**Kick-off: standard-size digital servo for radio-controlled trucks**

A hobby brand that sells online needs a digital servo for the steering and throttle of its trucks and buggies. Most buyers will be replacing one that failed, so it must fit what they already own. We plan 100,000 a year. It sells for about 15 dollars, which leaves us 5 dollars of factory cost.

What it must do:
- On 6 V, give 0.37 N m at stall (3.8 kg on a 10 mm horn) and turn 60 degrees in 0.15 s. Hold a third of the stall torque steadily.
- Follow 1 to 2 ms pulses at 50 Hz, 60 degrees each way.
- Draw no more than 1.5 A from the receiver when stalled. A jammed wheel must not burn it out.
- Show no more than 1 degree of lost motion at the horn.

What it must fit:
- A chassis opening of 41.5 x 20.5 mm, lead first, and four screws on 48 x 10 mm with the usual rubber grommets, which want 4.1 mm holes.
- 32 mm of depth below the mounting face, and 20 mm above it to the end of the output shaft.
- Horns with a 25-tooth spline of 5.9 mm, held by a 2.6 mm self-tapping screw.
- Receiver pins 0.64 mm square, three in a row at 2.54 mm.

What it must live with:
- Dust, damp and -10 to 50 °C. It isn't sold as waterproof.
- A 10 N tug on the lead.
- The post: a 1 m drop in a padded bag.

It may weigh 50 g at most. The brand's name must be readable from above once the servo is fitted. Crashes are the usual cause of returns, so a buyer should be able to open the servo with one screwdriver and change what broke.

Processes and suppliers are open.

The designer's answer:

**What the horn does to the shaft**

The stall torque on a 10 mm horn is a side pull of 0.37 / 0.01 = 37 N, applied above the case. The shaft therefore needs two bearings well apart, and the gear on it must carry the full torque. The chassis opening fixes the rest. I make the body 41 x 19.4 mm, which leaves 17.4 mm inside 1 mm walls at the upper seam and, after the mould's draft, 16.5 mm beside the motor.

**A ratio with almost no room to move**

The cost aim rules out a coreless or brushless motor, so I take a brushed can motor. A can of 16 mm leaves about 0.25 mm each side at the tightest place. It gives 2.6 mN m at stall for 0.9 A, and 15,000 rpm free.

With an estimated 68% gear efficiency, torque needs at least 0.37 / (0.0026 x 0.68) = 209 : 1. With 6% lost to drag, speed allows at most 15,000 x 0.94 x 6 / 400 = 211 : 1. Meshes of 10:50, 11:49, 9:36 and 11:26 give 211.

Three meshes would save a gear, but each would need about 6 : 1. At the last mesh's module of 0.6, an 11-tooth pinion would then need a wheel about 40 mm across.

**Folding four meshes over the motor**

With one axis per gear in a row, the centre distances add up to 9 + 9 + 9 + 11.1 = 38.1 mm. The case is 39 mm long inside, before any wheel radius is counted. So the train folds back on itself. The first and third gears share a centre pin, and the second gear turns on a short pin directly above the motor. Motor and output axes are then only 20.1 mm apart.

The short pin can't stand on the motor pinion, so a hood on the gear deck bridges the pinion and carries it. The second gear is shaped like a hat and covers the hood.

At stall the third gear loads the centre pin with about 47 + 23 = 70 N. Taken as point loads on an 11.8 mm span, that bends the 1.5 mm pin with 160 N mm, and 160 / 0.33 mm³ is about 480 MPa. That suits a hardened needle roller, which is a cheap stock part.

**Two plastics for the teeth**

Metal gears would survive more abuse, but four of them don't fit a 5 dollar servo. Moulded gears do, at 100,000 a year.

The last mesh carries 0.37 / 0.0078 = 47 N. I estimate a root peak of 70 MPa there, which is the yield of acetal. The third and output gears are therefore PA6-GF30, with a strength of about 110 MPa. The first and second gears turn faster and see an estimated 46 MPa at most, so they are acetal. The motor pinion is hobbed brass, pressed onto the shaft.

**Keeping the output upright**

The output gear runs on a ball bearing below and in a bush in the top cover above, 8.9 mm apart between the middles of the bearing lengths. The ball bearing, 6 x 10 x 3 mm, is pressed into the gear and pushed onto a hollow boss of the deck. With horn pull and tooth force in their worst directions, the bush carries 62 N and the ball bearing 69 N. In the bush that is 62 / (5.94 x 2.8) = 3.7 MPa. A second ball bearing there would turn more freely, but an oiled sintered bronze bush carries this slow load for less.

The bush has 0.06 mm of play, because the nylon swells in heat and damp, and shrinks in cold and dry air. Beside the teeth so much play would cost too much lost motion, hence the ball bearing. For the same reason the third gear's bore is moulded small and reamed to ±0.01 mm, which leaves 0.02 mm on its pin.

The ball bearing's press swells the wheel by about 0.01 mm, which the mould allows for, and adds about 10 MPa in the rim. Even doubled at the tooth roots, that makes 70 + 20 = 90 MPa of the nylon's 110 at room temperature, and a seat moulded 0.02 mm small makes it 103. Both gear plastics are weaker at 50 °C and under repeated stalls, so the teeth aren't shown to last. Their roots have to be worked out with values for both, and may need wider faces.

The spline has a 5.3 mm root and a 2.2 mm screw hole. Torsion there is 370 x 2.65 / 75 = 13 MPa.

**Sensing and stopping**

A potentiometer hangs under the deck, and its flatted shaft enters the output gear directly. A magnetic sensor wouldn't wear, but it costs more. Crush ribs in the gear take up the play on the flats.

The controller limits travel to 90 degrees each way. A lug on the output gear meets two ribs in the top cover at 100 degrees, so normally only a hand turns it that far.

**A case in three layers**

Gears go in from above, and motor, potentiometer and board from below. A deep cup with one lid would block one of those directions, so the middle case is open at both ends with the deck across it. All three parts are moulded in PBT-GF30, which takes up little water and so holds the gear centres.

The top cover carries the mounting tabs, the bush and the upper ends of both pins. Its wall thins to 0.8 mm beside the output wheel. A raised pad on top takes the label. Four 2 x 30 mm screws run up through all three layers and enter the top cover by 5.4 mm.

**Board, lead and a jammed wheel**

The board lies under the motor with its parts facing down, and 2.4 mm is free beneath it. The motor terminals and potentiometer legs are soldered straight into it, so there are no loose wires between them. The bottom cover's lip ends 0.2 mm below the board's edges and catches them in a knock.

The lead is three 1.3 mm wires in a ribbon. It leaves through a rubber grommet, whose walls the closing case squeezes by a fifth.

After 2 s of drive without movement, the controller cuts the duty to a third, which is 0.3 A.

**Assembly and repair**

1. Press both pins into the middle case and snap in the potentiometer.
2. Fit the motor, with its pinion on, and drive its two screws from above.
3. Solder the board and seat the grommet.
4. Drop in the first and second gears, centre the potentiometer, and fit the output gear, its ball bearing already pressed in, with its lug facing the shaft end. The third gear goes last, because it overlaps both neighbours.
5. Grease the teeth, lower the top cover with its bush, close the base and drive the four screws. Then stick on the label.

For a repair, the same four screws release the top cover and the gears lift off. The potentiometer must be centred again before the output gear goes back, with its lug facing the shaft end. A new output gear brings fresh crush ribs and its own ball bearing.

**Against the brief**

- Stall torque: to be tested. The sum gives 0.0026 x 211 x 0.68 = 0.37 N m, but the 68% is an estimate and there is no reserve for a weak motor, so its supplier must guarantee 2.6 mN m as the least.
- Speed: missed from rest. 400 degrees/s gives 0.15 s for 60 degrees at a steady sweep, and the start, which is to be tested, comes on top. Before release the motor needs a faster winding with no less stall torque; how much faster, and whether it stays within the 1.5 A allowed, has to be worked out with the rotor's inertia. The model still has the present motor.
- Steady torque: with the present motor, 0.3 A gives about 0.12 N m, a third of stall. Heating is to be tested.
- Pulse range: to be tested with the controller's program, which sets the 60 degrees each way. The mechanism allows 100.
- Stall current: met with the present motor, 0.9 A plus 10 mA of logic against 1.5 A.
- Jammed wheel: to be tested. There is no fuse or current sensor, so protection depends on the controller's program.
- Lost motion: missed, at about 1.1 degrees by the sum with the boss at its smallest and the reamed bore at its largest. With parts of middle size it is about 0.9, to be tested. A plain output bore with 0.06 mm of play and a third gear's bore with 0.03 mm would give (0.02 + 0.06 + 0.03) / 7.8 mm = 0.8 degrees in the last mesh and about 1.3 in all. A tighter plain bore would risk seizing the nylon. The ball bearing leaves about 0.02 mm, half of it on the boss, and the reamed bore 0.02 mm. The last mesh then gives (0.02 + 0.02 + 0.02) / 7.8 mm = 0.4 degrees, and the whole train 1.3 - 0.8 + 0.4 = 0.9. A boss 0.02 mm smaller and a reamed bore 0.01 mm larger, which the tolerances allow, add 0.03 / 7.8 mm = 0.2 degrees and make it 1.1. Teeth 0.02 mm thin on both gears of the last mesh would add another 0.04 / 7.8 mm = 0.3. Before release the boss, the reamed bore and these teeth must be held closer, or matched by measured size. The test needs the loosest parts allowed, and damp air, which can loosen the ball bearing's press.
- Chassis opening: the 41 x 19.4 mm body passes 41.5 x 20.5 mm. The soft boot stands 3.2 mm beyond it and must go in first with the servo tilted, which is to be tried.
- Mounting holes, spline, horn screw and plug: met, with 4.1 mm holes on 48 x 10 mm, 25 teeth on 5.9 mm, a 2.2 mm hole for the 2.6 mm screw, and three sockets at 2.54 mm for 0.64 mm pins.
- Depth and height: met, 28 mm of 32 below the mounting face and 16.5 mm of 20 above.
- Mass: about 44 g estimated, to be weighed.
- Dust, damp, temperature, lead tug and drop: to be tested.
- Name from above: missed until the brand sends its artwork. The label on the top pad has room for it. The print is still to be drawn, and checked with a horn fitted.
- Repair with one screwdriver: met for the gears and covers, which crashes break. The motor, potentiometer and board are soldered together, so changing one of them also takes a soldering iron.
- Cost: not costed; parts and assembly have yet to be priced against the 5 dollars. The plastic gears, brushed motor, bronze bush, potentiometer and stock pins serve it. The ball bearing and the reaming add to it.

Two more weak spots remain. There is no clutch, so a hard crash can strip teeth; the brand must still say whether it will sell the gears as spares. The gear fits also need moulding to ±0.02 mm or closer, and the third gear's bore reaming closer still; at an ordinary scatter of 0.1 mm some servos would bind.

design.py (build123d, millimetres) builds the pieces and their assembly, and ends with product, the parts list, where each made piece names the folder of its shop programs. Its other words: bodies: what moves as one, the first standing still; joins: how the copies of a body hold; joints: a tree, each at 0 in the pose drawn; stops: copies that meet at the end of a range; couples: gears, screws, belts and cables; cables: drawn only; order: each copy with the way it comes from, and how far; show: about six seconds of the product at work; yearly: how many are made in a year; spec: the ratings, loads, sizes and flows of such a product; drives: what moves each axis; tools: tool points with their payload. Part 1 of 2:

FILE: design.py
"""Standard-size digital RC servo: 0.37 N m at stall and 0.15 s for 60 degrees, on 6 V."""
import functools
import math

from build123d import *


# Case. Its three parts are drawn about the middle of the base, with y toward the shaft end.
CASE_W, CASE_L = 19.4, 41  # at the upper seam
END_BOW, CORNER_R = 50, 2.2
LOWER_SEAM, UPPER_SEAM = 2.6, 26
DRAFT, SHOW_DRAFT, END_LEAN, SIDE_LEAN = 0.6, 1, 3.5, 6
WALL, ROOF = 1, 1.2
WAIST_IN = 0.25  # what the draft takes off each side between the seams
EDGE_R, SEAM_BREAK = 0.4, 0.12
LIP_W, LIP_PLAY, LIP_H = 0.65, 0.05, 0.7
GUIDE_X, GUIDE_H, GUIDE_LEAN = 3.9, 2.4, 6
SCREW_X, SCREW_Y, CORNER_BOSS_R = 7.3, 17.7, 1.9
SCREW_D, SCREW_L, SCREW_THREAD, SCREW_HEAD_D, SCREW_HEAD_H = 2, 30, 8, 3.1, 1.2
SCREW_SEAT, SCREW_HOLE, SCREW_PILOT = 1.4, 2.2, 1.7
RELIEF_H, FLOOR = 0.7, 1

# Mounting tabs: the standard servo pattern, 48 x 10, for rubber grommets and eyelets
TAB_Z, TAB_T, TAB_W, TAB_SPAN, TAB_BOW, TAB_R = 28, 2.7, 17.6, 55, 60, 1.8
MOUNT_X, MOUNT_Y, MOUNT_D = 10, 48, 4.1
RIB_W, RIB_H, RIB_SPAN = 1.2, 3.8, 54

# Top of the case
SHOULDER = (35.2, 36.6, 36.3)  # heights at the motor end, the middle and the shaft end
PAD_Z, STEP_Z, PANEL_Z = 38, 37.1, 38.2
PAD_W, PAD_WIDEST, PAD_NOSE, PAD_NOSE_W, PAD_BOW, PAD_R = 16.1, -4.5, -16.2, 12.2, 0.9, 2.2
PAD_BACK, STEP_END, STEP_END_W, NOSE_RUN = -3.8, 4.8, 10.6, 1.4
PANEL_R, PANEL_FLARE, WAIST_W, PANEL_FALL = 8.1, 45, 6.4, 4
TOWER_D, TOWER_Z, CAP_D, CAP_Z = 11.6, 39.8, 9.8, 40.3
LABEL_W, LABEL_FRONT_W, LABEL_L, LABEL_T, LABEL_R = 15.7, 12.7, 9.8, 0.15, 1.2

# Gear train, 211 : 1. Each mesh: module, pinion's teeth, wheel's teeth, profile shift, pressure angle, backlash off the wheel
MESH_1 = (0.3, 10, 50, 0.4, 20, 0.06)
MESH_2, MESH_3, MESH_4 = (0.3, 11, 49, 0.5, 20, 0.03), (0.4, 9, 36, 0.4, 20, 0.03), (0.6, 11, 26, 0.3, 25, 0.02)
# At stall meshes 2 to 4 carry 6, 23 and 47 N. With the play taken up, their contact ratios are 1.3, and the root fillets peak
# at 46 MPa in the two acetal gears (yield 70) and at 70 MPa in the two of glass-filled nylon (110).
# The press of the ball bearing adds about 20 MPa at the output gear's roots, which makes 90.
# Teeth, bores, journals and seats are precision mouldings, held to +-0.02: their inserts and core pins are finished
# to the shrinkage of trial shots, the nylon as conditioned in room air and the output gear with its ball bearing pressed in.
# The third gear's bore is moulded small and reamed to +-0.01. The horn's lost motion is 0.9 degrees in all
# with parts of middle size, and about 1.1 with the boss at its smallest and the reamed bore at its largest.
FIT, REAMED_FIT, OUTPUT_FIT = 0.03, 0.02, 0.06  # across a plastic bore on steel, across the third gear's, and across the bush of the output gear, whose nylon swells
OUTPUT_Y = 10
CENTRE_Y = OUTPUT_Y - MESH_4[0] * (MESH_4[1] + MESH_4[2]) / 2
MOTOR_Y = CENTRE_Y - MESH_1[0] * (MESH_1[1] + MESH_1[2]) / 2
END_PLAY, PASSING, TIP_ROOM = 0.12, 0.4, 0.28  # at a thrust face, between wheels that overlap, and round the teeth
PLAY, CRUSH, LEAD_IN = 0.12, 0.045, 0.3  # across a loose seat, the bite of a crush rib, and the chamfer of a bore
DECK_Z, DECK_T, BLEND, WEB_T = 23.4, 1.2, 0.4, 1.5
FIRST_Z, OUTPUT_Z = 23.8, 27.1
FIRST_FACE, SECOND_FACE, THIRD_FACE, OUTPUT_FACE = 1, 1.7, 3.7, 4.2
SECOND_Z = FIRST_Z + FIRST_FACE + PASSING
THIRD_Z = SECOND_Z + SECOND_FACE + PASSING
THIRD_PINION = OUTPUT_Z + OUTPUT_FACE + PASSING - THIRD_Z
GEAR_TOP = THIRD_Z + THIRD_PINION + THIRD_FACE
FIRST_H, SECOND_H, THIRD_H = THIRD_Z - END_PLAY - FIRST_Z, GEAR_TOP - SECOND_Z, GEAR_TOP - THIRD_Z
CENTRE_PIN_D, CENTRE_PIN_L, CENTRE_PIN_Z = 1.5, 15.8, 21.7
SHORT_PIN_D, SHORT_PIN_L, SHORT_PIN_Z = 1.2, 11, 26.2
PIN_WALL, PIN_BREAK = 0.85, 0.15
PRESS = 0.03  # interference of the pins in the deck, of the bush in the tower and of the ball bearing in the output gear
HOOD_D, HOOD_BORE, HOOD_ROOF, HOOD_TOP, HOOD_MOUTH = 6.3, 4.4, 25.6, 28.3, 1.15
HAT_D, HAT_BORE, HAT_H, HAT_HUB = 8.8, 6.8, SECOND_H - THIRD_FACE - PASSING, HOOD_TOP + END_PLAY - SECOND_Z
BOSS_D, JOURNAL_D, BOSS_TOP, BOSS_BORE = 6.1, 6, 30.2, 3.7
BEARING_D, BEARING_H, BEARING_RELIEF, BEARING_PLAY = 10, 3, 9, 0.01  # the relief clears its inner ring, the play is on the boss
THIRD_HUB_D, COLLAR_D, NECK_L = 6.8, 6.8, 2.9
BUSH_BORE, BUSH_D, BUSH_H, BUSH_Z = 6, 9, 3, 36.1
LUG_W, LUG_REACH, LUG_H, STOP_X, STOP_T, STOP_BRACE = 2.4, 6.7, 2.6, 5, 1.2, 2.4
TRAVEL, STOP_ANGLE = 90, 100  # each way: the controller's limit, and the stops beyond it
# Each cluster gear has three pin gates, sunk in dimples clear of its bore and thrust faces: radius of their circle, depth
FIRST_GATES, SECOND_GATES, THIRD_GATES, DIMPLE_D = (3, 0.2), (4.7, 0.4), (2.4, 0.4), 1.5

# Output spline: 25 teeth on 5.9, the Futaba pattern, with a hole for a 2.6 self-tapping horn screw
SPLINE_TEETH, SPLINE_D, SPLINE_ROOT, SPLINE_TOP, HORN_HOLE, HORN_DEPTH = 25, 5.9, 5.3, 44.5, 2.2, 7

# Motor, potentiometer and board
MOTOR_D, MOTOR_L, MOTOR_Z, MOTOR_BOSS_D, MOTOR_BOSS_H = 16, 18, DECK_Z - DECK_T, 5, 1
END_CAP_D, END_CAP_H = 13.6, 0.5
SHAFT_D, MOTOR_SCREWS, MOTOR_SCREW_D, MOTOR_SCREW_L, TERMINALS = 1.5, 10, 1.6, 3, 11.6
MOTOR_THREAD, REAR_BOSS_H, TERMINAL_W = 2.5, 1.2, 1.3
PINION_Z, PINION_L, PINION_BORE, PINION_BREAK, PINION_LEAD = 23.45, 1.8, 1.48, 0.15, 0.15
POT_W, POT_H, POT_Z, POT_COLLAR_D, POT_COLLAR_H = 11, 4.8, 19.5, 5, 2.6
POT_SHAFT_D, POT_FLATS, POT_TIP = 3.5, 2.2, 33.5
LEG_PITCH, LEG_Y, LEG_W, LEG_T, LEG_KNEES, LEG_OUT = 2.5, 4.2, 0.8, 0.3, (1.5, 7.5), 1
HOOK_W, HOOK_T, HOOK_GRIP, HOOK_NOSE, WINDOW_W = 3, 1, 0.4, 1.6, 1.4
HOOK_Z, KEY_W, KEY_Z, BEAD_R = POT_Z - POT_H - END_PLAY, 7, POT_Z - 1.5, 0.4
BOARD_W, BOARD_T, BOARD_ENDS, BOARD_CUT = 16.4, 0.8, (-18.6, 17.6), (4.9, 15.2)
BOARD_Z, BOARD_GAP = MOTOR_Z - MOTOR_L - BOARD_T, 0.2
LEAD_PAD_Y, LEAD_PADS, LEAD_HOLE, POT_PAD_Y, POT_HOLE, TERMINAL_HOLE, REAR_HOLE = 12.8, 2.2, 0.9, 9.9, 1, 1.6, 5.2

# Lead and plug
EXIT_Z, EXIT_W, EXIT_H, FLANGE, FLANGE_T, BOOT_L = 3.7, 6, 3, 0.7, 0.9, 2.5
GROMMET_Y, GROMMET_NECK = CASE_L / 2 - WAIST_IN + 0.05, 1.25  # its outer flange bears on the end wall
SQUEEZE = 0.4  # the shut case takes a fifth off the neck's walls, which then grip the lead
WIRE_D = 1.3
LOOP_PITCH, LOOP_Y, LOOP_Z, LOOP_FALL, LOOP_RISE, LOOP_FAN = 1.5, 16.1, 3.1, 20, 33, 11  # the wires dip under the board's edge and rise through its notch
COIL_R, COIL_PITCH, COIL_TURNS, COIL_START, COIL_HEADING, COIL_RISE = 4.3, 6.45, 7, (10, 36.4), -60, 2
TAIL = (((33.4, 3.2, 6.8), (0, -0.3, -1), (1.2, -0.9, 0)), ((31, 0.8, 2.5), (-0.8, -0.6, -0.2), (0.5, 0, -1.6)))  # place, heading, step to the next wire
PLUG_L, PLUG_W, PLUG_T, PLUG_PITCH = 13, 7.9, 2.7, 2.54  # JR servo plug, for 0.64 square pins
PLUG_COLLAR_L, PLUG_COLLAR_T = 4.4, 3.2
NOTCH_H, NOTCH_L = 0.6, 3
CELL_W, WINDOW_X, WINDOW_L, LATCH_W = 1.7, 4, 1.6, 1.2
PLUG_AT, PLUG_YAW, PLUG_TILT, PLUG_ROLL = (12.9, -3.5), 9, 10, -27

BASE = (Align.CENTER, Align.CENTER, Align.MIN)
HANG = (Align.CENTER, Align.CENTER, Align.MAX)
CORNERS = [(sx * SCREW_X, sy * SCREW_Y) for sx in (-1, 1) for sy in (-1, 1)]
MOTOR_PADS = [(way * TERMINALS / 2, MOTOR_Y) for way in (-1, 1)]
LEAD_HOLES = [(k * LEAD_PADS, LEAD_PAD_Y) for k in (-1, 0, 1)]
POT_HOLES = [(k * LEG_PITCH, POT_PAD_Y) for k in (-1, 0, 1)]


def up(z):
    return Plane.XY.offset(z)


def down(z):
    return Plane((0, 0, z), x_dir=(-1, 0, 0), z_dir=(0, 0, -1))


def lean(height, angle=DRAFT):
    return height * math.tan(math.radians(angle))


def tip_radius(mesh, wheel=True):
    module, pinion, teeth, shift = mesh[:4]
    return module * (teeth / 2 + 1 - shift if wheel else pinion / 2 + 1 + shift)


def rim_radius(mesh):
    """Inside of a wheel's rim, which is 1.2 tooth depths thick."""
    return tip_radius(mesh) - 2.2 * 2.25 * mesh[0]


def polar(radius, angle):
    return radius * math.cos(angle), radius * math.sin(angle)


def gear_outline(mesh, wheel, toward):
    """Involute teeth. A pinion points a tooth at its mate, a wheel a gap."""
    module, count, shift = mesh[0], mesh[2 if wheel else 1], -mesh[3] if wheel else mesh[3]
    alpha, pitch = math.radians(mesh[4]), 2 * math.pi / count
    tip, base = tip_radius(mesh, wheel), module * count / 2 * math.cos(alpha)
    root = tip - 2.25 * module
    thickness = math.pi / 2 + 2 * shift * math.tan(alpha) - mesh[5] / module * wheel

    def half(radius):
        roll = math.acos(min(base / radius, 1))
        return thickness / count + math.tan(alpha) - alpha - math.tan(roll) + roll

    def sag(radius):
        """Depth of the round that spans the gap at this radius, tangent to both flanks."""
        gap = pitch / 2 - half(radius)
        slope = gap + math.acos(min(base / radius, 1))
        return radius * (1 - math.cos(gap) + math.sin(gap) * (1 - math.sin(slope)) / math.cos(slope))

    foot = root
    for _ in range(12):  # where the full round of the root meets the flank
        foot = root + sag(foot)
    start = max(foot, base)
    radii = [start + (tip - start) * share for share in (0, 0.1, 0.3, 0.6, 1)]
    middle = math.radians(toward) + pitch * wheel / 2
    with BuildLine() as tooth:
        for side in (-1, 1):
            Spline(*[polar(r, middle + side * half(r)) for r in radii])
            if foot < start:
                Line(polar(foot, middle + side * half(foot)), polar(start, middle + side * half(start)))
        ThreePointArc(*[polar(tip, middle + side * half(tip)) for side in (-1, 0, 1)])
        ThreePointArc(polar(foot, middle + half(foot)), polar(root, middle + pitch / 2), polar(foot, middle + pitch - half(foot)))
    return Face(Wire([edge.rotate(Axis.Z, 360 * k / count) for k in range(count) for edge in tooth.edges()]))


def serration(teeth, root, tip, foot, land):
    """Straight-sided teeth; foot and land are half a tooth's width at root and tip, in pitches."""
    tooth = ((root, -foot), (tip, -land), (tip, land), (root, foot))
    with BuildSketch() as outline:
        Polygon(*[polar(d / 2, 2 * math.pi * (k + share) / teeth) for k in range(teeth) for d, share in tooth], align=None)
    return outline.sketch


def drafted(outline, plane, height, angle=DRAFT):
    """A prism whose sides lean in as it leaves its plane."""
    with BuildPart() as prism:
        with BuildSketch(plane):
            add(outline)
        extrude(amount=height, dir=plane.z_dir)
        draft(prism.faces().filter_by(Axis.Z, reverse=True), plane, angle)
    return prism.part


def bowed(width, length, bow, corner=0):
    """A rectangle whose ends bow outward."""
    side = length / 2 - bow + math.sqrt(bow ** 2 - (width / 2) ** 2)
    with BuildSketch() as outline:
        with BuildLine():
            for way in (-1, 1):
                ThreePointArc((-width / 2, way * side), (0, way * length / 2), (width / 2, way * side))
                Line((way * width / 2, -side), (way * width / 2, side))
        make_face()
        if corner:
            fillet(outline.vertices(), corner)
    return outline.sketch


def case_outline(inset=0):
    return bowed(CASE_W - 2 * inset, CASE_L - 2 * inset, END_BOW - inset, CORNER_R - inset)


def corner_blocks(radius):
    """What lies within the radius of a case screw, and outward of it."""
    with BuildSketch() as blocks:
        with GridLocations(2 * SCREW_X + 10, 2 * SCREW_Y + 10, 2, 2):
            RectangleRounded(10 + 2 * radius, 10 + 2 * radius, radius)
    return blocks.sketch


def room_outline(inset, blend=BLEND + 0.2):
    """The inside of the case, between its four screw bosses."""
    with BuildSketch() as room:
        add(bowed(CASE_W - 2 * inset, CASE_L - 2 * inset, END_BOW - inset))
        add(corner_blocks(CORNER_BOSS_R + inset - WALL), mode=Mode.SUBTRACT)
        if blend:
            fillet([v for v in room.vertices() if abs(v.X) > SCREW_X + 0.01 or abs(v.Y) > SCREW_Y + 0.01], blend)
    return room.sketch


def pad_outline(grow=0, nose=0):
    """The oval that carries the label."""
    half, front = PAD_W / 2 + grow, PAD_NOSE - nose
    cheek, tail = (PAD_NOSE_W / 2 + grow, front + PAD_BOW), (STEP_END_W / 2 + grow, STEP_END + grow)
    with BuildSketch() as outline:
        with BuildLine():
            ThreePointArc((-cheek[0], cheek[1]), (0, front), cheek)
            for way in (-1, 1):
                TangentArc((way * half, PAD_WIDEST), (way * cheek[0], cheek[1]), tangent=(0, -1))
                TangentArc((way * half, PAD_WIDEST), (way * tail[0], tail[1]), tangent=(0, 1))
            Line((-tail[0], tail[1]), tail)
        make_face()
        fillet(outline.vertices().group_by(Axis.Y)[0], PAD_R + grow)
    return outline.sketch


def panel_outline(grow=0):
    """The round panel about the shaft, narrowing to a waist at the label."""
    x, y = polar(PANEL_R + grow, math.radians(-PANEL_FLARE))
    flare, waist = (x, OUTPUT_Y + y), (WAIST_W / 2 + grow, PAD_BACK - 2 * grow)
    with BuildSketch() as outline:
        with BuildLine():
            ThreePointArc(flare, (0, OUTPUT_Y + PANEL_R + grow), (-flare[0], flare[1]))
            for way in (-1, 1):
                TangentArc((way * flare[0], flare[1]), (way * waist[0], waist[1]), tangent=(way * y, -x))
            Line((-waist[0], waist[1]), waist)
        make_face()
    return outline.sketch


def above_shoulder(drop=0):
    """Side view of all that lies above the crowned shoulder."""
    ends = CASE_L / 2 + 0.5
    crown = [(y, z - drop) for y, z in zip((-ends, 0, ends), SHOULDER)]
    with BuildSketch(Plane.YZ) as side:
        with BuildLine():
            ThreePointArc(*crown)
            Polyline(crown[0], (-ends, CAP_Z), (ends, CAP_Z), crown[2])
        make_face()
    return side.sketch


def pin_socket(mouth, across, depth):
    """Six-sided, so that the pin crushes the flats and doesn't split the boss."""
    with BuildPart() as socket:
        with BuildSketch(mouth):
            RegularPolygon(across / 2, 6, major_radius=False)
        extrude(amount=depth)
        chamfer(socket.faces().sort_by(Axis(mouth.origin, mouth.z_dir))[-1].edges(), PIN_BREAK - 0.02)
        with Locations(mouth):
            Cone(across / 2 + LEAD_IN, across / 2 - 0.05, LEAD_IN + 0.05, align=BASE)
    return socket.part


def running_bore(diameter, start, end):
    """A gear's bore, with a lead-in at the end that meets its pin first."""
    radius = diameter / 2
    with BuildPart() as bore:
        with BuildSketch(Plane.XZ):
            Polygon((0, start), (radius + LEAD_IN, start), (radius, start + LEAD_IN), (radius, end), (0, end), align=None)
        revolve(axis=Axis.Z)
    return bore.part


def gate_dimples(face, radius, depth):
    with BuildPart() as dimples:
        with Locations(face), PolarLocations(radius, 3, start_angle=90):
            Cone(DIMPLE_D / 2, DIMPLE_D / 2 - depth / 2, depth, align=BASE)
    return dimples.part


def label_pad():
    foot = SHOULDER[0] - 0.7
    with BuildPart() as pad:
        with BuildSketch(up(foot)):
            add(pad_outline(0.15, NOSE_RUN))
        with BuildSketch(up(PAD_Z)):
            add(pad_outline())
        loft(ruled=True)
        fillet(pad.edges().group_by(Axis.Z)[-1], 0.15)
        with BuildSketch(up(STEP_Z)):  # low steps on both sides of the waist
            Rectangle(CASE_W, CASE_L)
            with Locations((0, PAD_BACK)):
                RectangleRounded(PAD_W + 0.6, CASE_L, 1.6, align=(Align.CENTER, Align.MAX), mode=Mode.SUBTRACT)
        extrude(amount=2, mode=Mode.SUBTRACT)
    return pad.part


def shaft_panel(grow=0, drop=0):
    """The raised panel; behind the shaft its top falls away into the shoulder."""
    foot, end = SHOULDER[0] - drop - 1, OUTPUT_Y + PANEL_R + 0.5
    with BuildPart() as panel:
        add(drafted(panel_outline(grow + lean(PANEL_Z - drop - foot, 2)), up(foot), PANEL_Z - drop - foot, 2))
        with BuildSketch(Plane.YZ):
            with BuildLine():
                TangentArc((PANEL_FALL, PANEL_Z - drop), (end, SHOULDER[2] - drop - 0.6), tangent=(1, 0))
                Polyline((PANEL_FALL, PANEL_Z - drop), (PANEL_FALL, CAP_Z), (end, CAP_Z), (end, SHOULDER[2] - drop - 0.6))
            make_face()
        extrude(amount=CASE_W, both=True, mode=Mode.SUBTRACT)
        fillet([e for e in panel.edges() if e.bounding_box().min.Z > foot + 0.1 and abs(e.center().X) > 1 and e.length > 2], 0.2)
    return panel.part


def tab_ribs():
    top, root = TAB_Z + TAB_T, CASE_L / 2 - lean(TAB_T + RIB_H, END_LEAN) - 0.05
    with BuildPart() as ribs:
        with BuildSketch(up(top)):
            Rectangle(RIB_W, RIB_SPAN + 1)
        extrude(amount=RIB_H, taper=SHOW_DRAFT)
        with BuildSketch(Plane.YZ):
            Polygon((-RIB_SPAN / 2, top), (RIB_SPAN / 2, top), (root, top + RIB_H), (-root, top + RIB_H), align=None)
        extrude(amount=RIB_W, both=True, mode=Mode.INTERSECT)
    return ribs.part


@functools.cache
def gear_room():
    """The hollow of the top cover, which follows shoulder, pad and panel."""
    stop_z, knee, half = OUTPUT_Z + OUTPUT_FACE + PASSING, TAB_Z - 1, CASE_W / 2 - WALL
    with BuildPart() as room:
        add(drafted(room_outline(WALL), up(UPPER_SEAM), PAD_Z - UPPER_SEAM, END_LEAN / 2))
        with BuildSketch(Plane.XZ):  # the side walls lean in with the outside
            with BuildLine():
                Polyline((0, UPPER_SEAM - 1), (half + lean(knee - UPPER_SEAM + 1, SIDE_LEAN - 1), UPPER_SEAM - 1), (half - lean(PAD_Z - knee, SIDE_LEAN - 1), PAD_Z), (0, PAD_Z))
                mirror(about=Plane.YZ)
            make_face()
        extrude(amount=CASE_L, both=True, mode=Mode.INTERSECT)
        extrude(above_shoulder(ROOF), amount=CASE_W, both=True, mode=Mode.SUBTRACT)
        with BuildSketch(up(SHOULDER[0] - ROOF - 0.5)):  # under the pad and its steps
            add(pad_outline(-0.8, -0.8))
        extrude(amount=STEP_Z - SHOULDER[0] + 0.5)
        with BuildSketch(up(STEP_Z - ROOF)):  # under the label
            add(pad_outline(-1.4, -1.4))
            with Locations((0, PAD_BACK - ROOF)):
                Rectangle(CASE_W, CASE_L, align=(Align.CENTER, Align.MAX), mode=Mode.INTERSECT)
        extrude(amount=PAD_Z - STEP_Z)
        add(split(shaft_panel(-ROOF, ROOF), Plane.XZ.offset(-CENTRE_Y - 1), Keep.BOTTOM, Mode.PRIVATE))
        for y, mesh, top in ((OUTPUT_Y, MESH_4, OUTPUT_Z + OUTPUT_FACE), (CENTRE_Y, MESH_3, GEAR_TOP)):  # room round the last two wheels
            radius, height = tip_radius(mesh) + TIP_ROOM, top + END_PLAY + 0.25 - UPPER_SEAM
            with Locations((0, y, UPPER_SEAM)):
                Cone(radius + lean(height), radius, height, align=BASE)
        for way in (-1, 1):  # two braced ribs stop the output gear's lug when it is turned by hand
            with BuildSketch(up(stop_z)):
                with Locations(Location((0, OUTPUT_Y), way * (90 - STOP_ANGLE))), Locations((way * STOP_X, -LUG_W / 2)):
                    for size in ((CASE_W / 2, STOP_T), (STOP_T, STOP_BRACE)):
                        Rectangle(*size, align=(Align.MIN if way > 0 else Align.MAX, Align.MAX))
            extrude(amount=PANEL_Z - stop_z, taper=-DRAFT, mode=Mode.SUBTRACT)
    return room.part


@functools.cache
def make_top_cover():
    gear_top, rise = GEAR_TOP + END_PLAY, PAD_Z - TAB_Z
    with BuildPart() as cover:
        # Body, with its crowned shoulder
        with BuildSketch(up(TAB_Z)):
            add(case_outline())
        with BuildSketch(up(PAD_Z)):
            add(bowed(CASE_W - 2 * lean(rise, SIDE_LEAN), CASE_L - 2 * lean(rise, END_LEAN), END_BOW, CORNER_R - lean(rise, END_LEAN)))
        loft(ruled=True)
        extrude(above_shoulder(), amount=CASE_W, both=True, mode=Mode.SUBTRACT)
        fillet(cover.faces().sort_by(Axis.Z)[-1].edges(), EDGE_R)
        with BuildSketch(up(UPPER_SEAM)):
            add(case_outline())
        extrude(amount=TAB_Z - UPPER_SEAM)
        chamfer(cover.edges().group_by(Axis.Z)[0], SEAM_BREAK)
        # Mounting tabs
        add(drafted(bowed(TAB_W, TAB_SPAN, TAB_BOW, TAB_R), up(TAB_Z), TAB_T, SHOW_DRAFT))
        fillet(cover.edges().filter_by(Plane.XY).filter_by_position(Axis.Z, TAB_Z + TAB_T - 0.01, TAB_Z + TAB_T + 0.01).filter_by(lambda e: abs(e.center().Y) > CASE_L / 2 + 1), 0.25)
        with Locations(up(TAB_Z)), GridLocations(MOUNT_X, MOUNT_Y, 2, 2):
            Cylinder(MOUNT_D / 2, TAB_T, align=BASE, mode=Mode.SUBTRACT)
        add(tab_ribs())
        # Label pad, panel and shaft tower
        add(label_pad())
        add(shaft_panel())
        with BuildSketch(Plane.YZ):
            with Locations((OUTPUT_Y, 0)):
                Polygon((0, BUSH_Z), (TOWER_D / 2 + 0.15, BUSH_Z), (TOWER_D / 2, TOWER_Z - 0.15), (TOWER_D / 2 - 0.15, TOWER_Z),
                        (CAP_D / 2, TOWER_Z), (CAP_D / 2, CAP_Z - 0.12), (CAP_D / 2 - 0.12, CAP_Z), (0, CAP_Z), align=None)
        revolve(axis=Axis((0, OUTPUT_Y, 0), (0, 0, 1)))
        add(gear_room(), mode=Mode.SUBTRACT)
        # Lead-in for the middle case's lip
        with BuildSketch(up(UPPER_SEAM)):
            add(room_outline(WALL - LEAD_IN + 0.05))
        with BuildSketch(up(UPPER_SEAM + LEAD_IN + 0.05)):
            add(room_outline(WALL + 0.05))
        loft(ruled=True, mode=Mode.SUBTRACT)
        # Seat of the output bush
        with Locations((0, OUTPUT_Y, BUSH_Z)):
            Cylinder(TOWER_D / 2 - 0.05, PANEL_Z - BUSH_Z, align=BASE)
            Cylinder((BUSH_D - PRESS) / 2, BUSH_H, align=BASE, mode=Mode.SUBTRACT)
            Cone(BUSH_D / 2 + LEAD_IN, BUSH_D / 2 - 0.1, LEAD_IN + 0.1, align=BASE, mode=Mode.SUBTRACT)
            Cylinder(BUSH_D / 2 + LEAD_IN, 1, align=HANG, mode=Mode.SUBTRACT)
            Cylinder(BUSH_BORE / 2 + 0.15, CAP_Z - BUSH_Z, align=BASE, mode=Mode.SUBTRACT)
        # Sockets that push onto the two gear pins without play
        for y, pin, pin_top in ((CENTRE_Y, CENTRE_PIN_D, CENTRE_PIN_Z + CENTRE_PIN_L), (MOTOR_Y, SHORT_PIN_D, SHORT_PIN_Z + SHORT_PIN_L)):
            with Locations((0, y, gear_top)):
                Cylinder(pin / 2 + PIN_WALL, PAD_Z - 0.5 - gear_top, align=BASE)
            add(pin_socket(Plane((0, y, gear_top)), pin, pin_top + 0.1 - gear_top), mode=Mode.SUBTRACT)
        # Pilot holes of the case screws, cored up to the roof
        for y, shoulder in ((-SCREW_Y, SHOULDER[0]), (SCREW_Y, SHOULDER[2])):
            depth = shoulder - ROOF - UPPER_SEAM
            with Locations((0, y, UPPER_SEAM)), GridLocations(2 * SCREW_X, 0, 2, 1):
                Cone(SCREW_PILOT / 2 + 0.02, SCREW_PILOT / 2 + 0.02 - lean(depth), depth, align=BASE, mode=Mode.SUBTRACT)
                Cone(SCREW_HOLE / 2, SCREW_PILOT / 2 - 0.05, 0.5, align=BASE, mode=Mode.SUBTRACT)
    return cover.part


def hook_windows():
    """The openings in the deck through which the hooks' ledges are moulded."""
    depth = DECK_Z - HOOK_Z
    with BuildPart() as windows:
        with BuildSketch(down(DECK_Z)):
            with Locations((0, OUTPUT_Y)), GridLocations(POT_W + PLAY + 2 * lean(depth) - WINDOW_W, 0, 2, 1):
                Rectangle(WINDOW_W, HOOK_W + 0.4)
        extrude(amount=depth, taper=DRAFT)
    return windows.part


def pinion_room():
    """The hollow of the hood. Its flats give the mould a plain shut-off in the hood's mouth."""
    with BuildPart() as room:
        with BuildSketch(up(MOTOR_Z)):
            with Locations((0, MOTOR_Y)):
                RegularPolygon(HOOD_BORE / 2, 8, major_radius=False, rotation=22.5)
        extrude(amount=HOOD_ROOF - MOTOR_Z, taper=DRAFT)
    return room.part


def pot_hooks():
    root, ledge = MOTOR_Z, HOOK_Z
    barb, back = POT_W / 2 - HOOK_GRIP, POT_W / 2 + HOOK_T + 0.1
    with BuildPart() as hooks:
        with BuildSketch(down(root)):
            with Locations((0, OUTPUT_Y)):
                Rectangle(2 * back, HOOK_W)
        extrude(amount=root - ledge + HOOK_NOSE, taper=DRAFT)
        with BuildSketch(Plane.XZ):  # the gap between the barbs, with its lead-in
            with BuildLine():
                Polyline((0, root), (barb, root), (barb, ledge - 0.4), (POT_W / 2 + 0.2, ledge - HOOK_NOSE), (0, ledge - HOOK_NOSE))
                mirror(about=Plane.YZ)
            make_face()
        extrude(amount=CASE_L, both=True, mode=Mode.SUBTRACT)
    return hooks.part


def motor_cradle():
    """A curved wall across the case that steadies the motor's can, and closes the socket of the centre pin."""
    height, inner, haunch = 8, MOTOR_D / 2 + 0.1, 0.6
    with BuildPart() as cradle:
        with Locations((0, MOTOR_Y, MOTOR_Z)):
            Cone(inner + WALL - lean(height), inner + WALL, height, align=HANG)
        with Locations((0, CENTRE_Y, MOTOR_Z)):
            Cylinder(CENTRE_PIN_D / 2 + PIN_WALL, MOTOR_Z - CENTRE_PIN_Z + WALL, align=HANG)
        with BuildSketch(down(MOTOR_Z)):
            with Locations((0, MOTOR_Y + 5)):
                Rectangle(CASE_W - 1, WALL)
        extrude(amount=height, taper=DRAFT)
        with BuildSketch(Plane.YZ):
            with Locations((MOTOR_Y, MOTOR_Z)):
                Polygon((0, -height), (inner + lean(height), -height), (inner, -haunch), (inner - haunch, 0), (0, 0), align=None)
        revolve(axis=Axis((0, MOTOR_Y, 0), (0, 0, 1)), mode=Mode.SUBTRACT)
        with BuildSketch(down(MOTOR_Z)):
            with Locations((0, MOTOR_Y + 5 - WALL / 2)):
                Rectangle(CASE_W, CASE_L, align=(Align.CENTER, Align.MIN))
        extrude(amount=height, taper=DRAFT, mode=Mode.INTERSECT)
    return cradle.part


def guide_corners():
    """The four corners in which the lip is thickened into a post."""
    with BuildSketch() as corners:
        with GridLocations(2 * GUIDE_X + 10, 2 * SCREW_Y + 10, 2, 2):
            Rectangle(10, 10)
    return corners.sketch


def deck_outline():
    with BuildSketch() as deck:
        add(room_outline(WALL + LIP_PLAY + LIP_W, 0))
        add(guide_corners(), mode=Mode.SUBTRACT)
    return deck.sketch


@functools.cache
def make_middle_case():
    height, hood_h, key_h = UPPER_SEAM - LOWER_SEAM, HOOD_ROOF + WALL - DECK_Z, MOTOR_Z - KEY_Z
    journal = (JOURNAL_D - BEARING_PLAY) / 2
    with BuildPart() as case:
        add(drafted(case_outline(), down(UPPER_SEAM), height))
        chamfer(case.edges().group_by(Axis.Z)[0] + case.edges().group_by(Axis.Z)[-1], SEAM_BREAK)
        # Room for motor, potentiometer and board
        add(drafted(room_outline(WAIST_IN + WALL), up(LOWER_SEAM), MOTOR_Z - LOWER_SEAM), mode=Mode.SUBTRACT)
        fillet(case.edges().filter_by_position(Axis.Z, MOTOR_Z - 0.01, MOTOR_Z + 0.01), BLEND - 0.1)
        # Lip for the top cover and sunk gear deck
        with BuildSketch(up(UPPER_SEAM)):
            add(room_outline(WALL + LIP_PLAY))
        extrude(amount=LIP_H)
        add(drafted(deck_outline(), down(UPPER_SEAM + LIP_H), UPPER_SEAM + LIP_H - DECK_Z), mode=Mode.SUBTRACT)
        # Four tapered posts clock the top cover before it meets the pins
        with BuildSketch(mode=Mode.PRIVATE) as posts:
            add(room_outline(WALL + LIP_PLAY))
            add(guide_corners(), mode=Mode.INTERSECT)
        add([drafted(post, up(UPPER_SEAM + LIP_H), GUIDE_H - LIP_H, GUIDE_LEAN) for post in posts.faces()])
        # Motor cradle and screw holes
        add(motor_cradle())
        with Locations((0, MOTOR_Y, MOTOR_Z)), GridLocations(MOTOR_SCREWS, 0, 2, 1):
            Cylinder(MOTOR_SCREW_D / 2 + 0.1, DECK_T, align=BASE, mode=Mode.SUBTRACT)
        # Hood over the motor pinion; it carries the short pin, and is cut back so that the first gear drops straight past it
        with Locations((0, MOTOR_Y, DECK_Z)):
            Cone(HOOD_D / 2, HOOD_D / 2 - lean(hood_h), hood_h, align=BASE)
        with Locations((0, MOTOR_Y, HOOD_ROOF)):
            Cylinder(SHORT_PIN_D / 2 + PIN_WALL, HOOD_TOP - HOOD_ROOF, align=BASE)
        with BuildSketch(down(HOOD_TOP)):
            with Locations((0, MOTOR_Y + HOOD_MOUTH)):
                Rectangle(2 * HOOD_D, HOOD_D / 2, align=(Align.CENTER, Align.MIN))
        extrude(amount=HOOD_TOP - DECK_Z, taper=DRAFT, mode=Mode.SUBTRACT)
        add(pinion_room(), mode=Mode.SUBTRACT)
        with Locations((0, MOTOR_Y, MOTOR_Z)):
            Cylinder((MOTOR_BOSS_D + FIT) / 2, DECK_T, align=BASE, mode=Mode.SUBTRACT)
            Cone(MOTOR_BOSS_D / 2 + 0.35, MOTOR_BOSS_D / 2, 0.35, align=BASE, mode=Mode.SUBTRACT)
        # Sockets into which the two gear pins are pressed
        with Locations((0, CENTRE_Y, DECK_Z)):
            Cylinder(CENTRE_PIN_D / 2 + PIN_WALL, FIRST_Z - END_PLAY - DECK_Z, align=BASE)
        for y, pin, floor, mouth in ((CENTRE_Y, CENTRE_PIN_D, CENTRE_PIN_Z, FIRST_Z - END_PLAY), (MOTOR_Y, SHORT_PIN_D, SHORT_PIN_Z, HOOD_TOP)):
            add(pin_socket(Plane((0, y, mouth), x_dir=(-1, 0, 0), z_dir=(0, 0, -1)), pin - PRESS, mouth - floor), mode=Mode.SUBTRACT)
        # Hollow boss that carries the output gear, with the potentiometer's seat under it
        with BuildSketch(Plane.YZ):
            with Locations((OUTPUT_Y, 0)):
                Polygon((0, POT_Z), (POT_COLLAR_D / 2 + ROOF, POT_Z), (POT_COLLAR_D / 2 + ROOF, DECK_Z), (BOSS_D / 2 + 0.2, DECK_Z), (BOSS_D / 2, DECK_Z + 0.2),
                        (journal, OUTPUT_Z - END_PLAY), (journal, BOSS_TOP - LEAD_IN), (journal - 0.15, BOSS_TOP), (0, BOSS_TOP), align=None)
        revolve(axis=Axis((0, OUTPUT_Y, 0), (0, 0, 1)))
        with Locations((0, OUTPUT_Y, POT_Z)):
            Cone(BOSS_BORE / 2 + lean(BOSS_TOP - POT_Z), BOSS_BORE / 2, BOSS_TOP - POT_Z, align=BASE, mode=Mode.SUBTRACT)
            Cylinder((POT_COLLAR_D + PLAY) / 2, POT_COLLAR_H + END_PLAY, align=BASE, mode=Mode.SUBTRACT)
            Cone(POT_COLLAR_D / 2 + 0.35, POT_COLLAR_D / 2, 0.35, align=BASE, mode=Mode.SUBTRACT)
        # Two walls with crush ribs key the potentiometer without play, and two hooks hold it up
        with BuildSketch(down(MOTOR_Z)):
            with Locations((0, OUTPUT_Y)), GridLocations(0, POT_W + 2 * PLAY + WALL, 1, 2):
                Rectangle(KEY_W, WALL)
        extrude(amount=key_h, taper=DRAFT)
        with Locations((0, OUTPUT_Y, KEY_Z)), GridLocations(KEY_W - 2, POT_W + 2 * (BEAD_R - CRUSH), 2, 2):
            Cone(BEAD_R - lean(POT_Z - KEY_Z), BEAD_R + lean(MOTOR_Z - POT_Z), key_h, align=BASE)
        add(pot_hooks())
        add(hook_windows(), mode=Mode.SUBTRACT)
        # Screw holes, cored from both ends
        with Locations(*[(x, y, LOWER_SEAM + height / 2) for x, y in CORNERS]):
            Cone(SCREW_HOLE / 2, SCREW_HOLE / 2 + lean(height / 2), height / 2, align=BASE, mode=Mode.SUBTRACT)
            Cone(SCREW_HOLE / 2 + lean(height / 2), SCREW_HOLE / 2, height / 2, align=HANG, mode=Mode.SUBTRACT)
        # Notch for the grommet
        with Locations((0, CASE_L / 2, EXIT_Z)):
            Box(EXIT_W, 4, EXIT_H, mode=Mode.SUBTRACT)
    return case.part


@functools.cache
def make_bottom_cover():
    lip = WAIST_IN + WALL + PLAY
    with BuildPart() as cover:
        add(drafted(case_outline(WAIST_IN), down(LOWER_SEAM), LOWER_SEAM, SHOW_DRAFT))
        fillet(cover.edges().group_by(Axis.Z)[0], EDGE_R)
        chamfer(cover.edges().group_by(Axis.Z)[-1], SEAM_BREAK)
        # The lip enters the middle case, and ends just under the board's edges to catch them in a knock
        with BuildSketch(up(LOWER_SEAM)):
            add(room_outline(lip))
        extrude(amount=BOARD_Z - BOARD_GAP - LOWER_SEAM)
        with BuildSketch(up(FLOOR)):
            add(room_outline(lip + LIP_W, 0))
        extrude(amount=BOARD_Z - FLOOR, mode=Mode.SUBTRACT)
        fillet(cover.edges().filter_by_position(Axis.Z, FLOOR - 0.01, FLOOR + 0.01).filter_by(Plane.XY), BLEND - 0.1)
        # Relieved corners, with seats for the screw heads
        extrude(corner_blocks(CORNER_BOSS_R + 0.1), amount=RELIEF_H, dir=(0, 0, 1), mode=Mode.SUBTRACT)
        with Locations(*CORNERS):
            Cylinder(SCREW_HEAD_D / 2 + 0.1, SCREW_SEAT, align=BASE, mode=Mode.SUBTRACT)
            Cylinder(SCREW_HOLE / 2, LOWER_SEAM, align=BASE, mode=Mode.SUBTRACT)
        # Bed of the grommet
        with Locations((0, CASE_L / 2, EXIT_Z)):
            Box(EXIT_W, 6, EXIT_H, mode=Mode.SUBTRACT)
        with Locations((0, CASE_L / 2 - lip, FLOOR)):
            Box(EXIT_W + 2 * FLANGE + 0.4, 2, BOARD_Z, align=(Align.CENTER, Align.MAX, Align.MIN), mode=Mode.SUBTRACT)
    return cover.part


@functools.cache
def make_label():
    """Self-adhesive film, drawn from the middle of its straight edge."""
    side = LABEL_L - PAD_BOW
    with BuildPart() as label:
        with BuildSketch() as outline:
            with BuildLine():
                Line((-LABEL_W / 2, 0), (LABEL_W / 2, 0))
                for way in (-1, 1):
                    TangentArc((way * LABEL_W / 2, 0), (way * LABEL_FRONT_W / 2, -side - 0.4), tangent=(0, -1))
                ThreePointArc((-LABEL_FRONT_W / 2, -side - 0.4), (0, -LABEL_L), (LABEL_FRONT_W / 2, -side - 0.4))
            make_face()
            fillet(outline.vertices(), LABEL_R)
        extrude(amount=LABEL_T)
    return label.part


@functools.cache
def make_output_gear():
    socket, shoulder = BOSS_TOP + END_PLAY - OUTPUT_Z, BUSH_Z - END_PLAY - OUTPUT_Z
    neck, top = CAP_Z + 0.2 - OUTPUT_Z, SPLINE_TOP - OUTPUT_Z
    slot = top - HORN_DEPTH - ROOF - socket
    grip, neck_r = POT_TIP - 0.3 - OUTPUT_Z - socket, (BUSH_BORE - OUTPUT_FIT) / 2
    with BuildPart() as gear:
        # Wheel, whose web lies above the ball bearing
        extrude(gear_outline(MESH_4, True, 270), amount=OUTPUT_FACE, dir=(0, 0, 1))
        # Stop lug
        with BuildSketch(up(OUTPUT_FACE)):
            with Locations((0, COLLAR_D / 2 - 0.5)):
                Rectangle(LUG_W + 2 * lean(0.3), LUG_REACH - COLLAR_D / 2 + 0.5, align=(Align.CENTER, Align.MIN))
        extrude(amount=LUG_H, taper=DRAFT)
        # Thrust collar and the neck that runs in the bush
        with Locations((0, 0, OUTPUT_FACE)):
            Cone(COLLAR_D / 2 + lean(shoulder - OUTPUT_FACE), COLLAR_D / 2, shoulder - OUTPUT_FACE, align=BASE)
        with Locations((0, 0, shoulder)):
            Cylinder(neck_r, NECK_L, align=BASE)
        with Locations((0, 0, neck)):
            Cone(neck_r, neck_r - lean(neck - shoulder - NECK_L), neck - shoulder - NECK_L, align=HANG)
        # Spline
        add(drafted(serration(SPLINE_TEETH, SPLINE_ROOT, SPLINE_D, 0.42, 0.16), up(neck), top - neck))
        with BuildSketch(Plane.XZ):  # lead-in for the horn
            Polygon((SPLINE_ROOT / 2 - 0.2, top), (SPLINE_D / 2 + 0.1, top - 1.1), (SPLINE_D / 2 + 0.1, top), align=None)
        revolve(axis=Axis.Z, mode=Mode.SUBTRACT)
        with Locations((0, 0, top)):
            Cone(HORN_HOLE / 2 - lean(HORN_DEPTH), HORN_HOLE / 2, HORN_DEPTH, align=HANG, mode=Mode.SUBTRACT)
            Cone(HORN_HOLE / 2 - 0.05, HORN_HOLE / 2 + 0.15, 0.3, align=HANG, mode=Mode.SUBTRACT)
        # Seat of the ball bearing, room for the end of the deck's boss, and slot for the potentiometer's flats
        add(running_bore(BEARING_D - PRESS, 0, BEARING_H), mode=Mode.SUBTRACT)
        Cylinder(BEARING_RELIEF / 2, socket, align=BASE, mode=Mode.SUBTRACT)
        with BuildSketch(up(socket)):
            Circle(POT_SHAFT_D / 2 + PLAY)
            Rectangle(POT_FLATS + 2 * PLAY, COLLAR_D, mode=Mode.INTERSECT)
        extrude(amount=slot, taper=DRAFT, mode=Mode.SUBTRACT)
        # Four crush ribs grip the flats without backlash
        with Locations((0, 0, socket)), GridLocations(POT_FLATS + 2 * (BEAD_R - CRUSH), POT_SHAFT_D / 2, 2, 2):
            Cone(BEAD_R - lean(grip), BEAD_R + lean(slot - grip), slot, align=BASE)
    return gear.part


@functools.cache
def make_third_gear():
    with BuildPart() as gear:
        extrude(gear_outline(MESH_4, False, 90), amount=THIRD_PINION, dir=(0, 0, 1))
        with BuildSketch(up(THIRD_PINION)):
            add(gear_outline(MESH_3, True, 270))
        extrude(amount=THIRD_FACE)
        with BuildSketch(down(THIRD_H)):
            Circle(rim_radius(MESH_3))
            Circle(THIRD_HUB_D / 2, mode=Mode.SUBTRACT)
        extrude(amount=THIRD_FACE - WEB_T, mode=Mode.SUBTRACT)
        fillet(gear.edges().filter_by(GeomType.CIRCLE).filter_by_position(Axis.Z, THIRD_PINION + 0.1, THIRD_H - 0.1), BLEND)
        add(running_bore(CENTRE_PIN_D + REAMED_FIT, 0, THIRD_H), mode=Mode.SUBTRACT)
        add(gate_dimples(down(THIRD_H), *THIRD_GATES), mode=Mode.SUBTRACT)
    return gear.part


@functools.cache
def make_second_gear():
    ceiling = HAT_H - ROOF
    with BuildPart() as gear:
        extrude(gear_outline(MESH_2, True, 90), amount=SECOND_FACE, dir=(0, 0, 1))
        Cone(HAT_D / 2 + lean(HAT_H, 1), HAT_D / 2, HAT_H, align=BASE)
        fillet(gear.edges().group_by(Axis.Z)[-1], 0.5)
        with BuildSketch(up(HAT_H)):
            add(gear_outline(MESH_3, False, 90))
        extrude(amount=SECOND_H - HAT_H)
        Cone(HAT_BORE / 2 + lean(ceiling, 1), HAT_BORE / 2, ceiling, align=BASE, mode=Mode.SUBTRACT)
        with Locations((0, 0, HAT_HUB)):  # the hub reaches down to the hood, so that the long bore keeps the gear upright
            Cylinder(SHORT_PIN_D / 2 + WALL, ceiling - HAT_HUB, align=BASE)
        rings = gear.edges().filter_by(GeomType.CIRCLE).filter_by(lambda e: e.is_closed)
        fillet([e for z in (SECOND_FACE, ceiling) for e in rings.filter_by_position(Axis.Z, z - 0.01, z + 0.01)], BLEND)
        add(running_bore(SHORT_PIN_D + FIT, HAT_HUB, SECOND_H), mode=Mode.SUBTRACT)
        add(gate_dimples(up(0), *SECOND_GATES), mode=Mode.SUBTRACT)
    return gear.part


@functools.cache
def make_first_gear():
    with BuildPart() as gear:
        extrude(gear_outline(MESH_1, True, 270), amount=FIRST_FACE, dir=(0, 0, 1))
        with BuildSketch(up(FIRST_FACE)):
            add(gear_outline(MESH_2, False, 270))
        extrude(amount=FIRST_H - FIRST_FACE)
        add(running_bore(CENTRE_PIN_D + FIT, 0, FIRST_H), mode=Mode.SUBTRACT)
        add(gate_dimples(up(0), *FIRST_GATES), mode=Mode.SUBTRACT)
    return gear.part


@functools.cache
def make_motor_pinion():
    with BuildPart() as pinion:
        extrude(gear_outline(MESH_1, False, 0), amount=PINION_L, dir=(0, 0, 1))
        with BuildSketch(Plane.XZ):  # the turned blank
            tip, bore = tip_radius(MESH_1, False) + 0.01, PINION_BORE / 2
            Polygon((bore + PINION_LEAD, 0), (tip - PINION_BREAK, 0), (tip, PINION_BREAK), (tip, PINION_L - PINION_BREAK),
                    (tip - PINION_BREAK, PINION_L), (bore, PINION_L), (bore, PINION_LEAD), align=None)
        revolve(axis=Axis.Z, mode=Mode.INTERSECT)
    return pinion.part


@functools.cache
def make_output_bush():
    with BuildPart() as bush:
        with BuildSketch(Plane.XZ):  # each chamfer ends in a land, so that the punches have no feather edge
            step, bevel = BUSH_D / 2 - 0.15, 0.2
            end = [(BUSH_BORE / 2, 0), (step - bevel, 0), (step, bevel), (BUSH_D / 2, bevel)]
            Polygon(*end, *[(r, BUSH_H - z) for r, z in reversed(end)], align=None)
        revolve(axis=Axis.Z)
    return bush.part


@functools.cache
def make_grommet():
    """Drawn along z, from the face of its outer flange toward the boot's mouth."""
    with BuildPart() as grommet:
        with BuildSketch(up(0), up(-GROMMET_NECK - FLANGE_T)):
            RectangleRounded(EXIT_W + 2 * FLANGE, EXIT_H + 2 * FLANGE, 0.6)
        extrude(amount=FLANGE_T)
        with BuildSketch():
            Rectangle(EXIT_W + SQUEEZE / 2, EXIT_H + SQUEEZE)
        extrude(amount=-GROMMET_NECK)
        with BuildSketch(up(FLANGE_T)):
            RectangleRounded(EXIT_W + 0.4, EXIT_H + 0.6, 1.2)
        extrude(amount=BOOT_L, taper=7)
        with BuildSketch():
            SlotOverall(3 * WIRE_D, WIRE_D)
        extrude(amount=2 * BOOT_L, both=True, mode=Mode.SUBTRACT)
    return grommet.part


@functools.cache
def make_board():
    """It lies with its parts toward the bottom cover."""
    with BuildPart() as board:
        with BuildSketch() as outline:
            with Locations((0, sum(BOARD_ENDS) / 2)):
                Rectangle(2 * BOARD_CUT[0], BOARD_ENDS[1] - BOARD_ENDS[0])
            Rectangle(BOARD_W, 2 * BOARD_CUT[1])
            with Locations((0, BOARD_CUT[1])):  # the lead rises through this notch in the board
                Rectangle(3 * WIRE_D + 0.7, CASE_L, align=(Align.CENTER, Align.MIN), mode=Mode.SUBTRACT)
            fillet(outline.vertices(), 0.8)
            with Locations((0, MOTOR_Y)):
                Circle(REAR_HOLE / 2, mode=Mode.SUBTRACT)
            for places, hole in ((MOTOR_PADS, TERMINAL_HOLE), (LEAD_HOLES, LEAD_HOLE), (POT_HOLES, POT_HOLE)):
                with Locations(*places):
                    Circle(hole / 2, mode=Mode.SUBTRACT)
        extrude(amount=BOARD_T)
    return board.part


def make_motor():
    """Can, bearing bosses and terminals; the front face is at z = 0. Its plastic end cap keeps the can off the board."""
    with BuildPart() as motor:
        Cylinder(MOTOR_D / 2, MOTOR_L - END_CAP_H, align=HANG)
        fillet(motor.edges().group_by(Axis.Z)[-1], 1)
        Cylinder(END_CAP_D / 2, MOTOR_L, align=HANG)
        Cylinder(MOTOR_BOSS_D / 2, MOTOR_BOSS_H, align=BASE)
        chamfer(motor.edges().group_by(Axis.Z)[-1], 0.3)
        with Locations((0, 0, -MOTOR_L)):
            Cylinder(REAR_HOLE / 2 - 0.2, REAR_BOSS_H, align=HANG)
            with GridLocations(TERMINALS, 0, 2, 1):
                Box(0.3, TERMINAL_W, BOARD_T + 1.2, align=HANG)
        with GridLocations(MOTOR_SCREWS, 0, 2, 1):
            Cylinder(MOTOR_SCREW_D / 2, MOTOR_THREAD, align=HANG, mode=Mode.SUBTRACT)
        Hole(SHAFT_D / 2 + 0.02)
    return motor.part


def make_motor_rotor():
    """Its rear end lies open, and stands on the anvil while a flat punch presses the pinion flush with its front end."""
    with BuildPart() as rotor:
        with Locations((0, 0, -MOTOR_L - REAR_BOSS_H)):
            Cylinder(SHAFT_D / 2, REAR_BOSS_H + MOTOR_L + PINION_Z + PINION_L - MOTOR_Z, align=BASE)
        chamfer(rotor.edges().filter_by(GeomType.CIRCLE), PIN_BREAK)
    return rotor.part


def make_potentiometer():
    """Square body, collar and three long cranked legs that pass through the board; the top of the body is at z = 0."""
    foot = POT_PAD_Y - OUTPUT_Y
    leg = [(LEG_Y, -POT_H), (LEG_Y, -POT_H - LEG_KNEES[0]), (foot, -POT_H - LEG_KNEES[1]), (foot, BOARD_Z - LEG_OUT - POT_Z)]
    with BuildPart() as pot:
        with BuildSketch():
            RectangleRounded(POT_W, POT_W, 1)
        extrude(amount=-POT_H)
        chamfer(pot.edges().group_by(Axis.Z)[-1], 0.3)
        Cylinder(POT_COLLAR_D / 2, POT_COLLAR_H, align=BASE)
        with BuildSketch(*[Plane.YZ.offset(x) for x, _ in POT_HOLES]):
            Polygon(*[(y - LEG_T / 2, z) for y, z in leg], *[(y + LEG_T / 2, z) for y, z in reversed(leg)], align=None)
        extrude(amount=LEG_W / 2, both=True)
        chamfer(pot.edges().group_by(Axis.Z)[0].filter_by(Axis.Y), LEAD_IN)
        with Locations((0, 0, 1 - POT_H)):
            Cylinder(POT_SHAFT_D / 2 + 0.02, POT_H + POT_COLLAR_H, align=BASE, mode=Mode.SUBTRACT)
    return pot.part

def make_potentiometer_shaft():
    flats = BOSS_TOP - 0.2 - POT_Z
    with BuildPart() as shaft:
        with Locations((0, 0, 1 + END_PLAY - POT_H)):
            Cylinder(POT_SHAFT_D / 2, flats + POT_H - 1 - END_PLAY, align=BASE)
        with BuildSketch(up(flats)):
            Circle(POT_SHAFT_D / 2)
            Rectangle(POT_FLATS, COLLAR_D, mode=Mode.INTERSECT)
        extrude(amount=POT_TIP - POT_Z - flats)
        chamfer(shaft.edges().group_by(Axis.Z)[-1], 0.3)
    return shaft.part


def dowel(diameter, length):
    with BuildPart() as pin:
        Cylinder(diameter / 2, length, align=BASE)
        chamfer(pin.edges().filter_by(GeomType.CIRCLE), PIN_BREAK)
    return pin.part


def pan_head_screw(diameter, length, head, height):
    """Pan head with a cross recess; the shank points to -z."""
    with BuildPart() as screw:
        Cylinder(head / 2, height, align=BASE)
        fillet(screw.edges().group_by(Axis.Z)[-1], height / 2)
        Cylinder(diameter / 2, length, align=HANG)
        chamfer(screw.edges().group_by(Axis.Z)[0], diameter / 8)
        with BuildSketch(Plane.XZ, Plane.YZ):
            Polygon((-0.3 * head, height), (-0.08 * head, 0.25 * height), (0.08 * head, 0.25 * height), (0.3 * head, height), align=None)
        extrude(amount=0.2, both=True, mode=Mode.SUBTRACT)
    return screw.part


def make_centre_pin():
    return dowel(CENTRE_PIN_D, CENTRE_PIN_L)


def make_short_pin():
    return dowel(SHORT_PIN_D, SHORT_PIN_L)


def make_output_bearing():
    """Both rings, with the sunk shields between them, drawn as one."""
    with BuildPart() as bearing:
        Cylinder(BEARING_D / 2, BEARING_H, align=BASE)
        Cylinder(JOURNAL_D / 2, BEARING_H, align=BASE, mode=Mode.SUBTRACT)
        chamfer(bearing.edges().filter_by(GeomType.CIRCLE), 0.1)
        with BuildSketch(up(0), up(BEARING_H - 0.1)):
            Circle(BEARING_RELIEF / 2)
            Circle(JOURNAL_D / 2 + 0.6, mode=Mode.SUBTRACT)
        extrude(amount=0.1, mode=Mode.SUBTRACT)
    return bearing.part


def make_case_screw():
    return pan_head_screw(SCREW_D, SCREW_L, SCREW_HEAD_D, SCREW_HEAD_H)


def make_motor_screw():
    return pan_head_screw(MOTOR_SCREW_D, MOTOR_SCREW_L, 3.2, 1.3)


def make_plug_housing():
    """Along x from its mouth; the latches and their windows are underneath."""
    under, slits = -PLUG_T / 2, PLUG_L - PLUG_COLLAR_L - WINDOW_X
    with BuildPart() as plug:
        with BuildSketch(Plane.YZ) as section:
            Rectangle(PLUG_W, PLUG_T)
            chamfer(section.vertices().group_by(Axis.Y)[-1], 0.45)
        extrude(amount=PLUG_L)
        with Locations((PLUG_L, 0, -PLUG_T / 2)):
            Box(PLUG_COLLAR_L, PLUG_W, PLUG_COLLAR_T, align=(Align.MAX, Align.CENTER, Align.MIN))
        with GridLocations(0, PLUG_PITCH, 1, 3):
            Box(2, 1, 1, mode=Mode.SUBTRACT)
            with Locations((0.8, 0, 0)):
                Box(PLUG_L, CELL_W, CELL_W, align=(Align.MIN, Align.CENTER, Align.CENTER), mode=Mode.SUBTRACT)
            with Locations((WINDOW_X, 0, under)):
                Box(WINDOW_L, CELL_W, 2 * NOTCH_H, align=(Align.MIN, Align.CENTER, Align.CENTER), mode=Mode.SUBTRACT)
                with GridLocations(0, (CELL_W + LATCH_W) / 2, 1, 2):  # slits free each latch
                    Box(slits, (CELL_W - LATCH_W) / 2, 2 * NOTCH_H, align=(Align.MIN, Align.CENTER, Align.CENTER), mode=Mode.SUBTRACT)
        with BuildSketch(Plane.XZ):  # a ramped notch runs across the windows and out through both sides
            with Locations((WINDOW_X, under)):
                Polygon((-NOTCH_H, 0), (NOTCH_L, 0), (WINDOW_L / 2, NOTCH_H), (0, NOTCH_H), align=None)
        extrude(amount=PLUG_W, both=True, mode=Mode.SUBTRACT)
    return plug.part


def make_socket_contact():
    with BuildPart() as contact:
        with BuildSketch(Plane.YZ):
            Rectangle(1.65, 1.65)
            Rectangle(1.25, 1.25, mode=Mode.SUBTRACT)
        extrude(amount=4.5)
        with Locations((0, 0, -0.725)):
            Box(7, 1, 0.2, align=(Align.MIN, Align.CENTER, Align.CENTER))
        with BuildSketch(Plane.YZ.offset(6.5)):  # crimp barrel
            Circle(0.825)
            Circle(WIRE_D / 2, mode=Mode.SUBTRACT)
        extrude(amount=4)
    return contact.part


PLUG_TURN = Rotation(0, 0, PLUG_YAW) * Rotation(0, PLUG_TILT, 0) * Rotation(PLUG_ROLL, 0, 0)
PLUG = Location((*PLUG_AT, -(PLUG_TURN * Location((PLUG_L, PLUG_W / 2, -PLUG_T / 2))).position.Z)) * PLUG_TURN


def lead_wire(k):
    """One wire of the ribbon, from its pad to its contact: -1 ground, 0 supply, 1 signal."""
    along = Vector(*polar(1, math.radians(COIL_HEADING)), lean(1, COIL_RISE))
    across, rise = Vector(-along.Y, along.X, 0), Vector(0, 0, 1)
    centre = Vector(*COIL_START, COIL_R + WIRE_D / 2) + along * (k * WIRE_D * 1.03)
    under, fan = BOARD_Z - WIRE_D / 2, -k * lean(1, LOOP_FAN)
    way = [((k * LEAD_PADS, LEAD_PAD_Y, under), (fan, 1, -lean(1, LOOP_FALL))),
           ((k * LOOP_PITCH, LOOP_Y, LOOP_Z), (fan, 1, lean(1, LOOP_RISE))),
           ((k * WIRE_D, GROMMET_Y - GROMMET_NECK - FLANGE_T, EXIT_Z), (0, 1, 0)),
           ((k * WIRE_D, GROMMET_Y + FLANGE_T + BOOT_L, EXIT_Z), (0, 1, 0))]
    for step in range(-1, 6 * COIL_TURNS - 5):  # a left-handed coil, six points a turn, from one point before the top of its first loop
        turn = math.radians(60 * step)
        spot = centre + along * (COIL_PITCH * step / 6) + (across * math.sin(turn) + rise * math.cos(turn)) * COIL_R
        heading = along * (COIL_PITCH / 2 / math.pi) + (across * math.cos(turn) - rise * math.sin(turn)) * COIL_R
        way.append((tuple(spot), tuple(heading.normalized())))
    way += [(tuple(Vector(spot) + Vector(beside) * k), heading) for spot, heading, beside in TAIL]
    inward = tuple((PLUG * Location((-1, 0, 0))).position - PLUG.position)
    way += [(tuple((PLUG * Location((x, k * PLUG_PITCH, 0))).position), inward) for x in (PLUG_L, PLUG_L - 4)]
    return [["frame", list(spot), list(heading)] for spot, heading in way]


if __name__ == "__main__":
    case_screw, motor_screw, contact = make_case_screw(), make_motor_screw(), make_socket_contact()
    assembly = Compound(children=[
        Location((0, 0, 0)) * make_middle_case(),  # Middle case-1
        Location((0, 0, 0)) * make_top_cover(),  # Top cover-1
        Location((0, 0, 0)) * make_bottom_cover(),  # Bottom cover-1
        Location((0, PAD_BACK - 0.15, PAD_Z)) * make_label(),  # Label-1
        Location((0, OUTPUT_Y, BUSH_Z)) * make_output_bush(),  # Output bush-1
        Location((0, OUTPUT_Y, OUTPUT_Z)) * make_output_gear(),  # Output gear-1
        Location((0, OUTPUT_Y, OUTPUT_Z)) * make_output_bearing(),  # Output bearing-1
        Location((0, CENTRE_Y, THIRD_Z)) * make_third_gear(),  # Third gear-1
        Location((0, MOTOR_Y, SECOND_Z)) * make_second_gear(),  # Second gear-1
        Location((0, CENTRE_Y, FIRST_Z)) * make_first_gear(),  # First gear-1
        Location((0, MOTOR_Y, PINION_Z), (0, 0, 90)) * make_motor_pinion(),  # Motor pinion-1
        Location((0, CENTRE_Y, CENTRE_PIN_Z)) * make_centre_pin(),  # Centre pin-1
        Location((0, MOTOR_Y, SHORT_PIN_Z)) * make_short_pin(),  # Short pin-1
        Location((0, MOTOR_Y, MOTOR_Z)) * make_motor(),  # Motor-1
        Location((0, MOTOR_Y, MOTOR_Z)) * make_motor_rotor(),  # Motor rotor-1
        *[Location((way * MOTOR_SCREWS / 2, MOTOR_Y, DECK_Z)) * motor_screw for way in (-1, 1)],  # Motor screw
        Location((0, OUTPUT_Y, POT_Z)) * make_potentiometer(),  # Potentiometer-1
        Location((0, OUTPUT_Y, POT_Z)) * make_potentiometer_shaft(),  # Potentiometer shaft-1
        Location((0, 0, BOARD_Z + BOARD_T), (0, 180, 0)) * make_board(),  # Board-1
        Location((0, GROMMET_Y, EXIT_Z), (-90, 0, 0)) * make_grommet(),  # Grommet-1
        *[Location((x, y, SCREW_SEAT), (180, 0, 0)) * case_screw for x, y in CORNERS],  # Case screw
        PLUG * make_plug_housing(),  # Plug housing-1
        *[PLUG * Location((0.85, k * PLUG_PITCH, 0)) * contact for k in (-1, 0, 1)],  # Socket contact
    ])
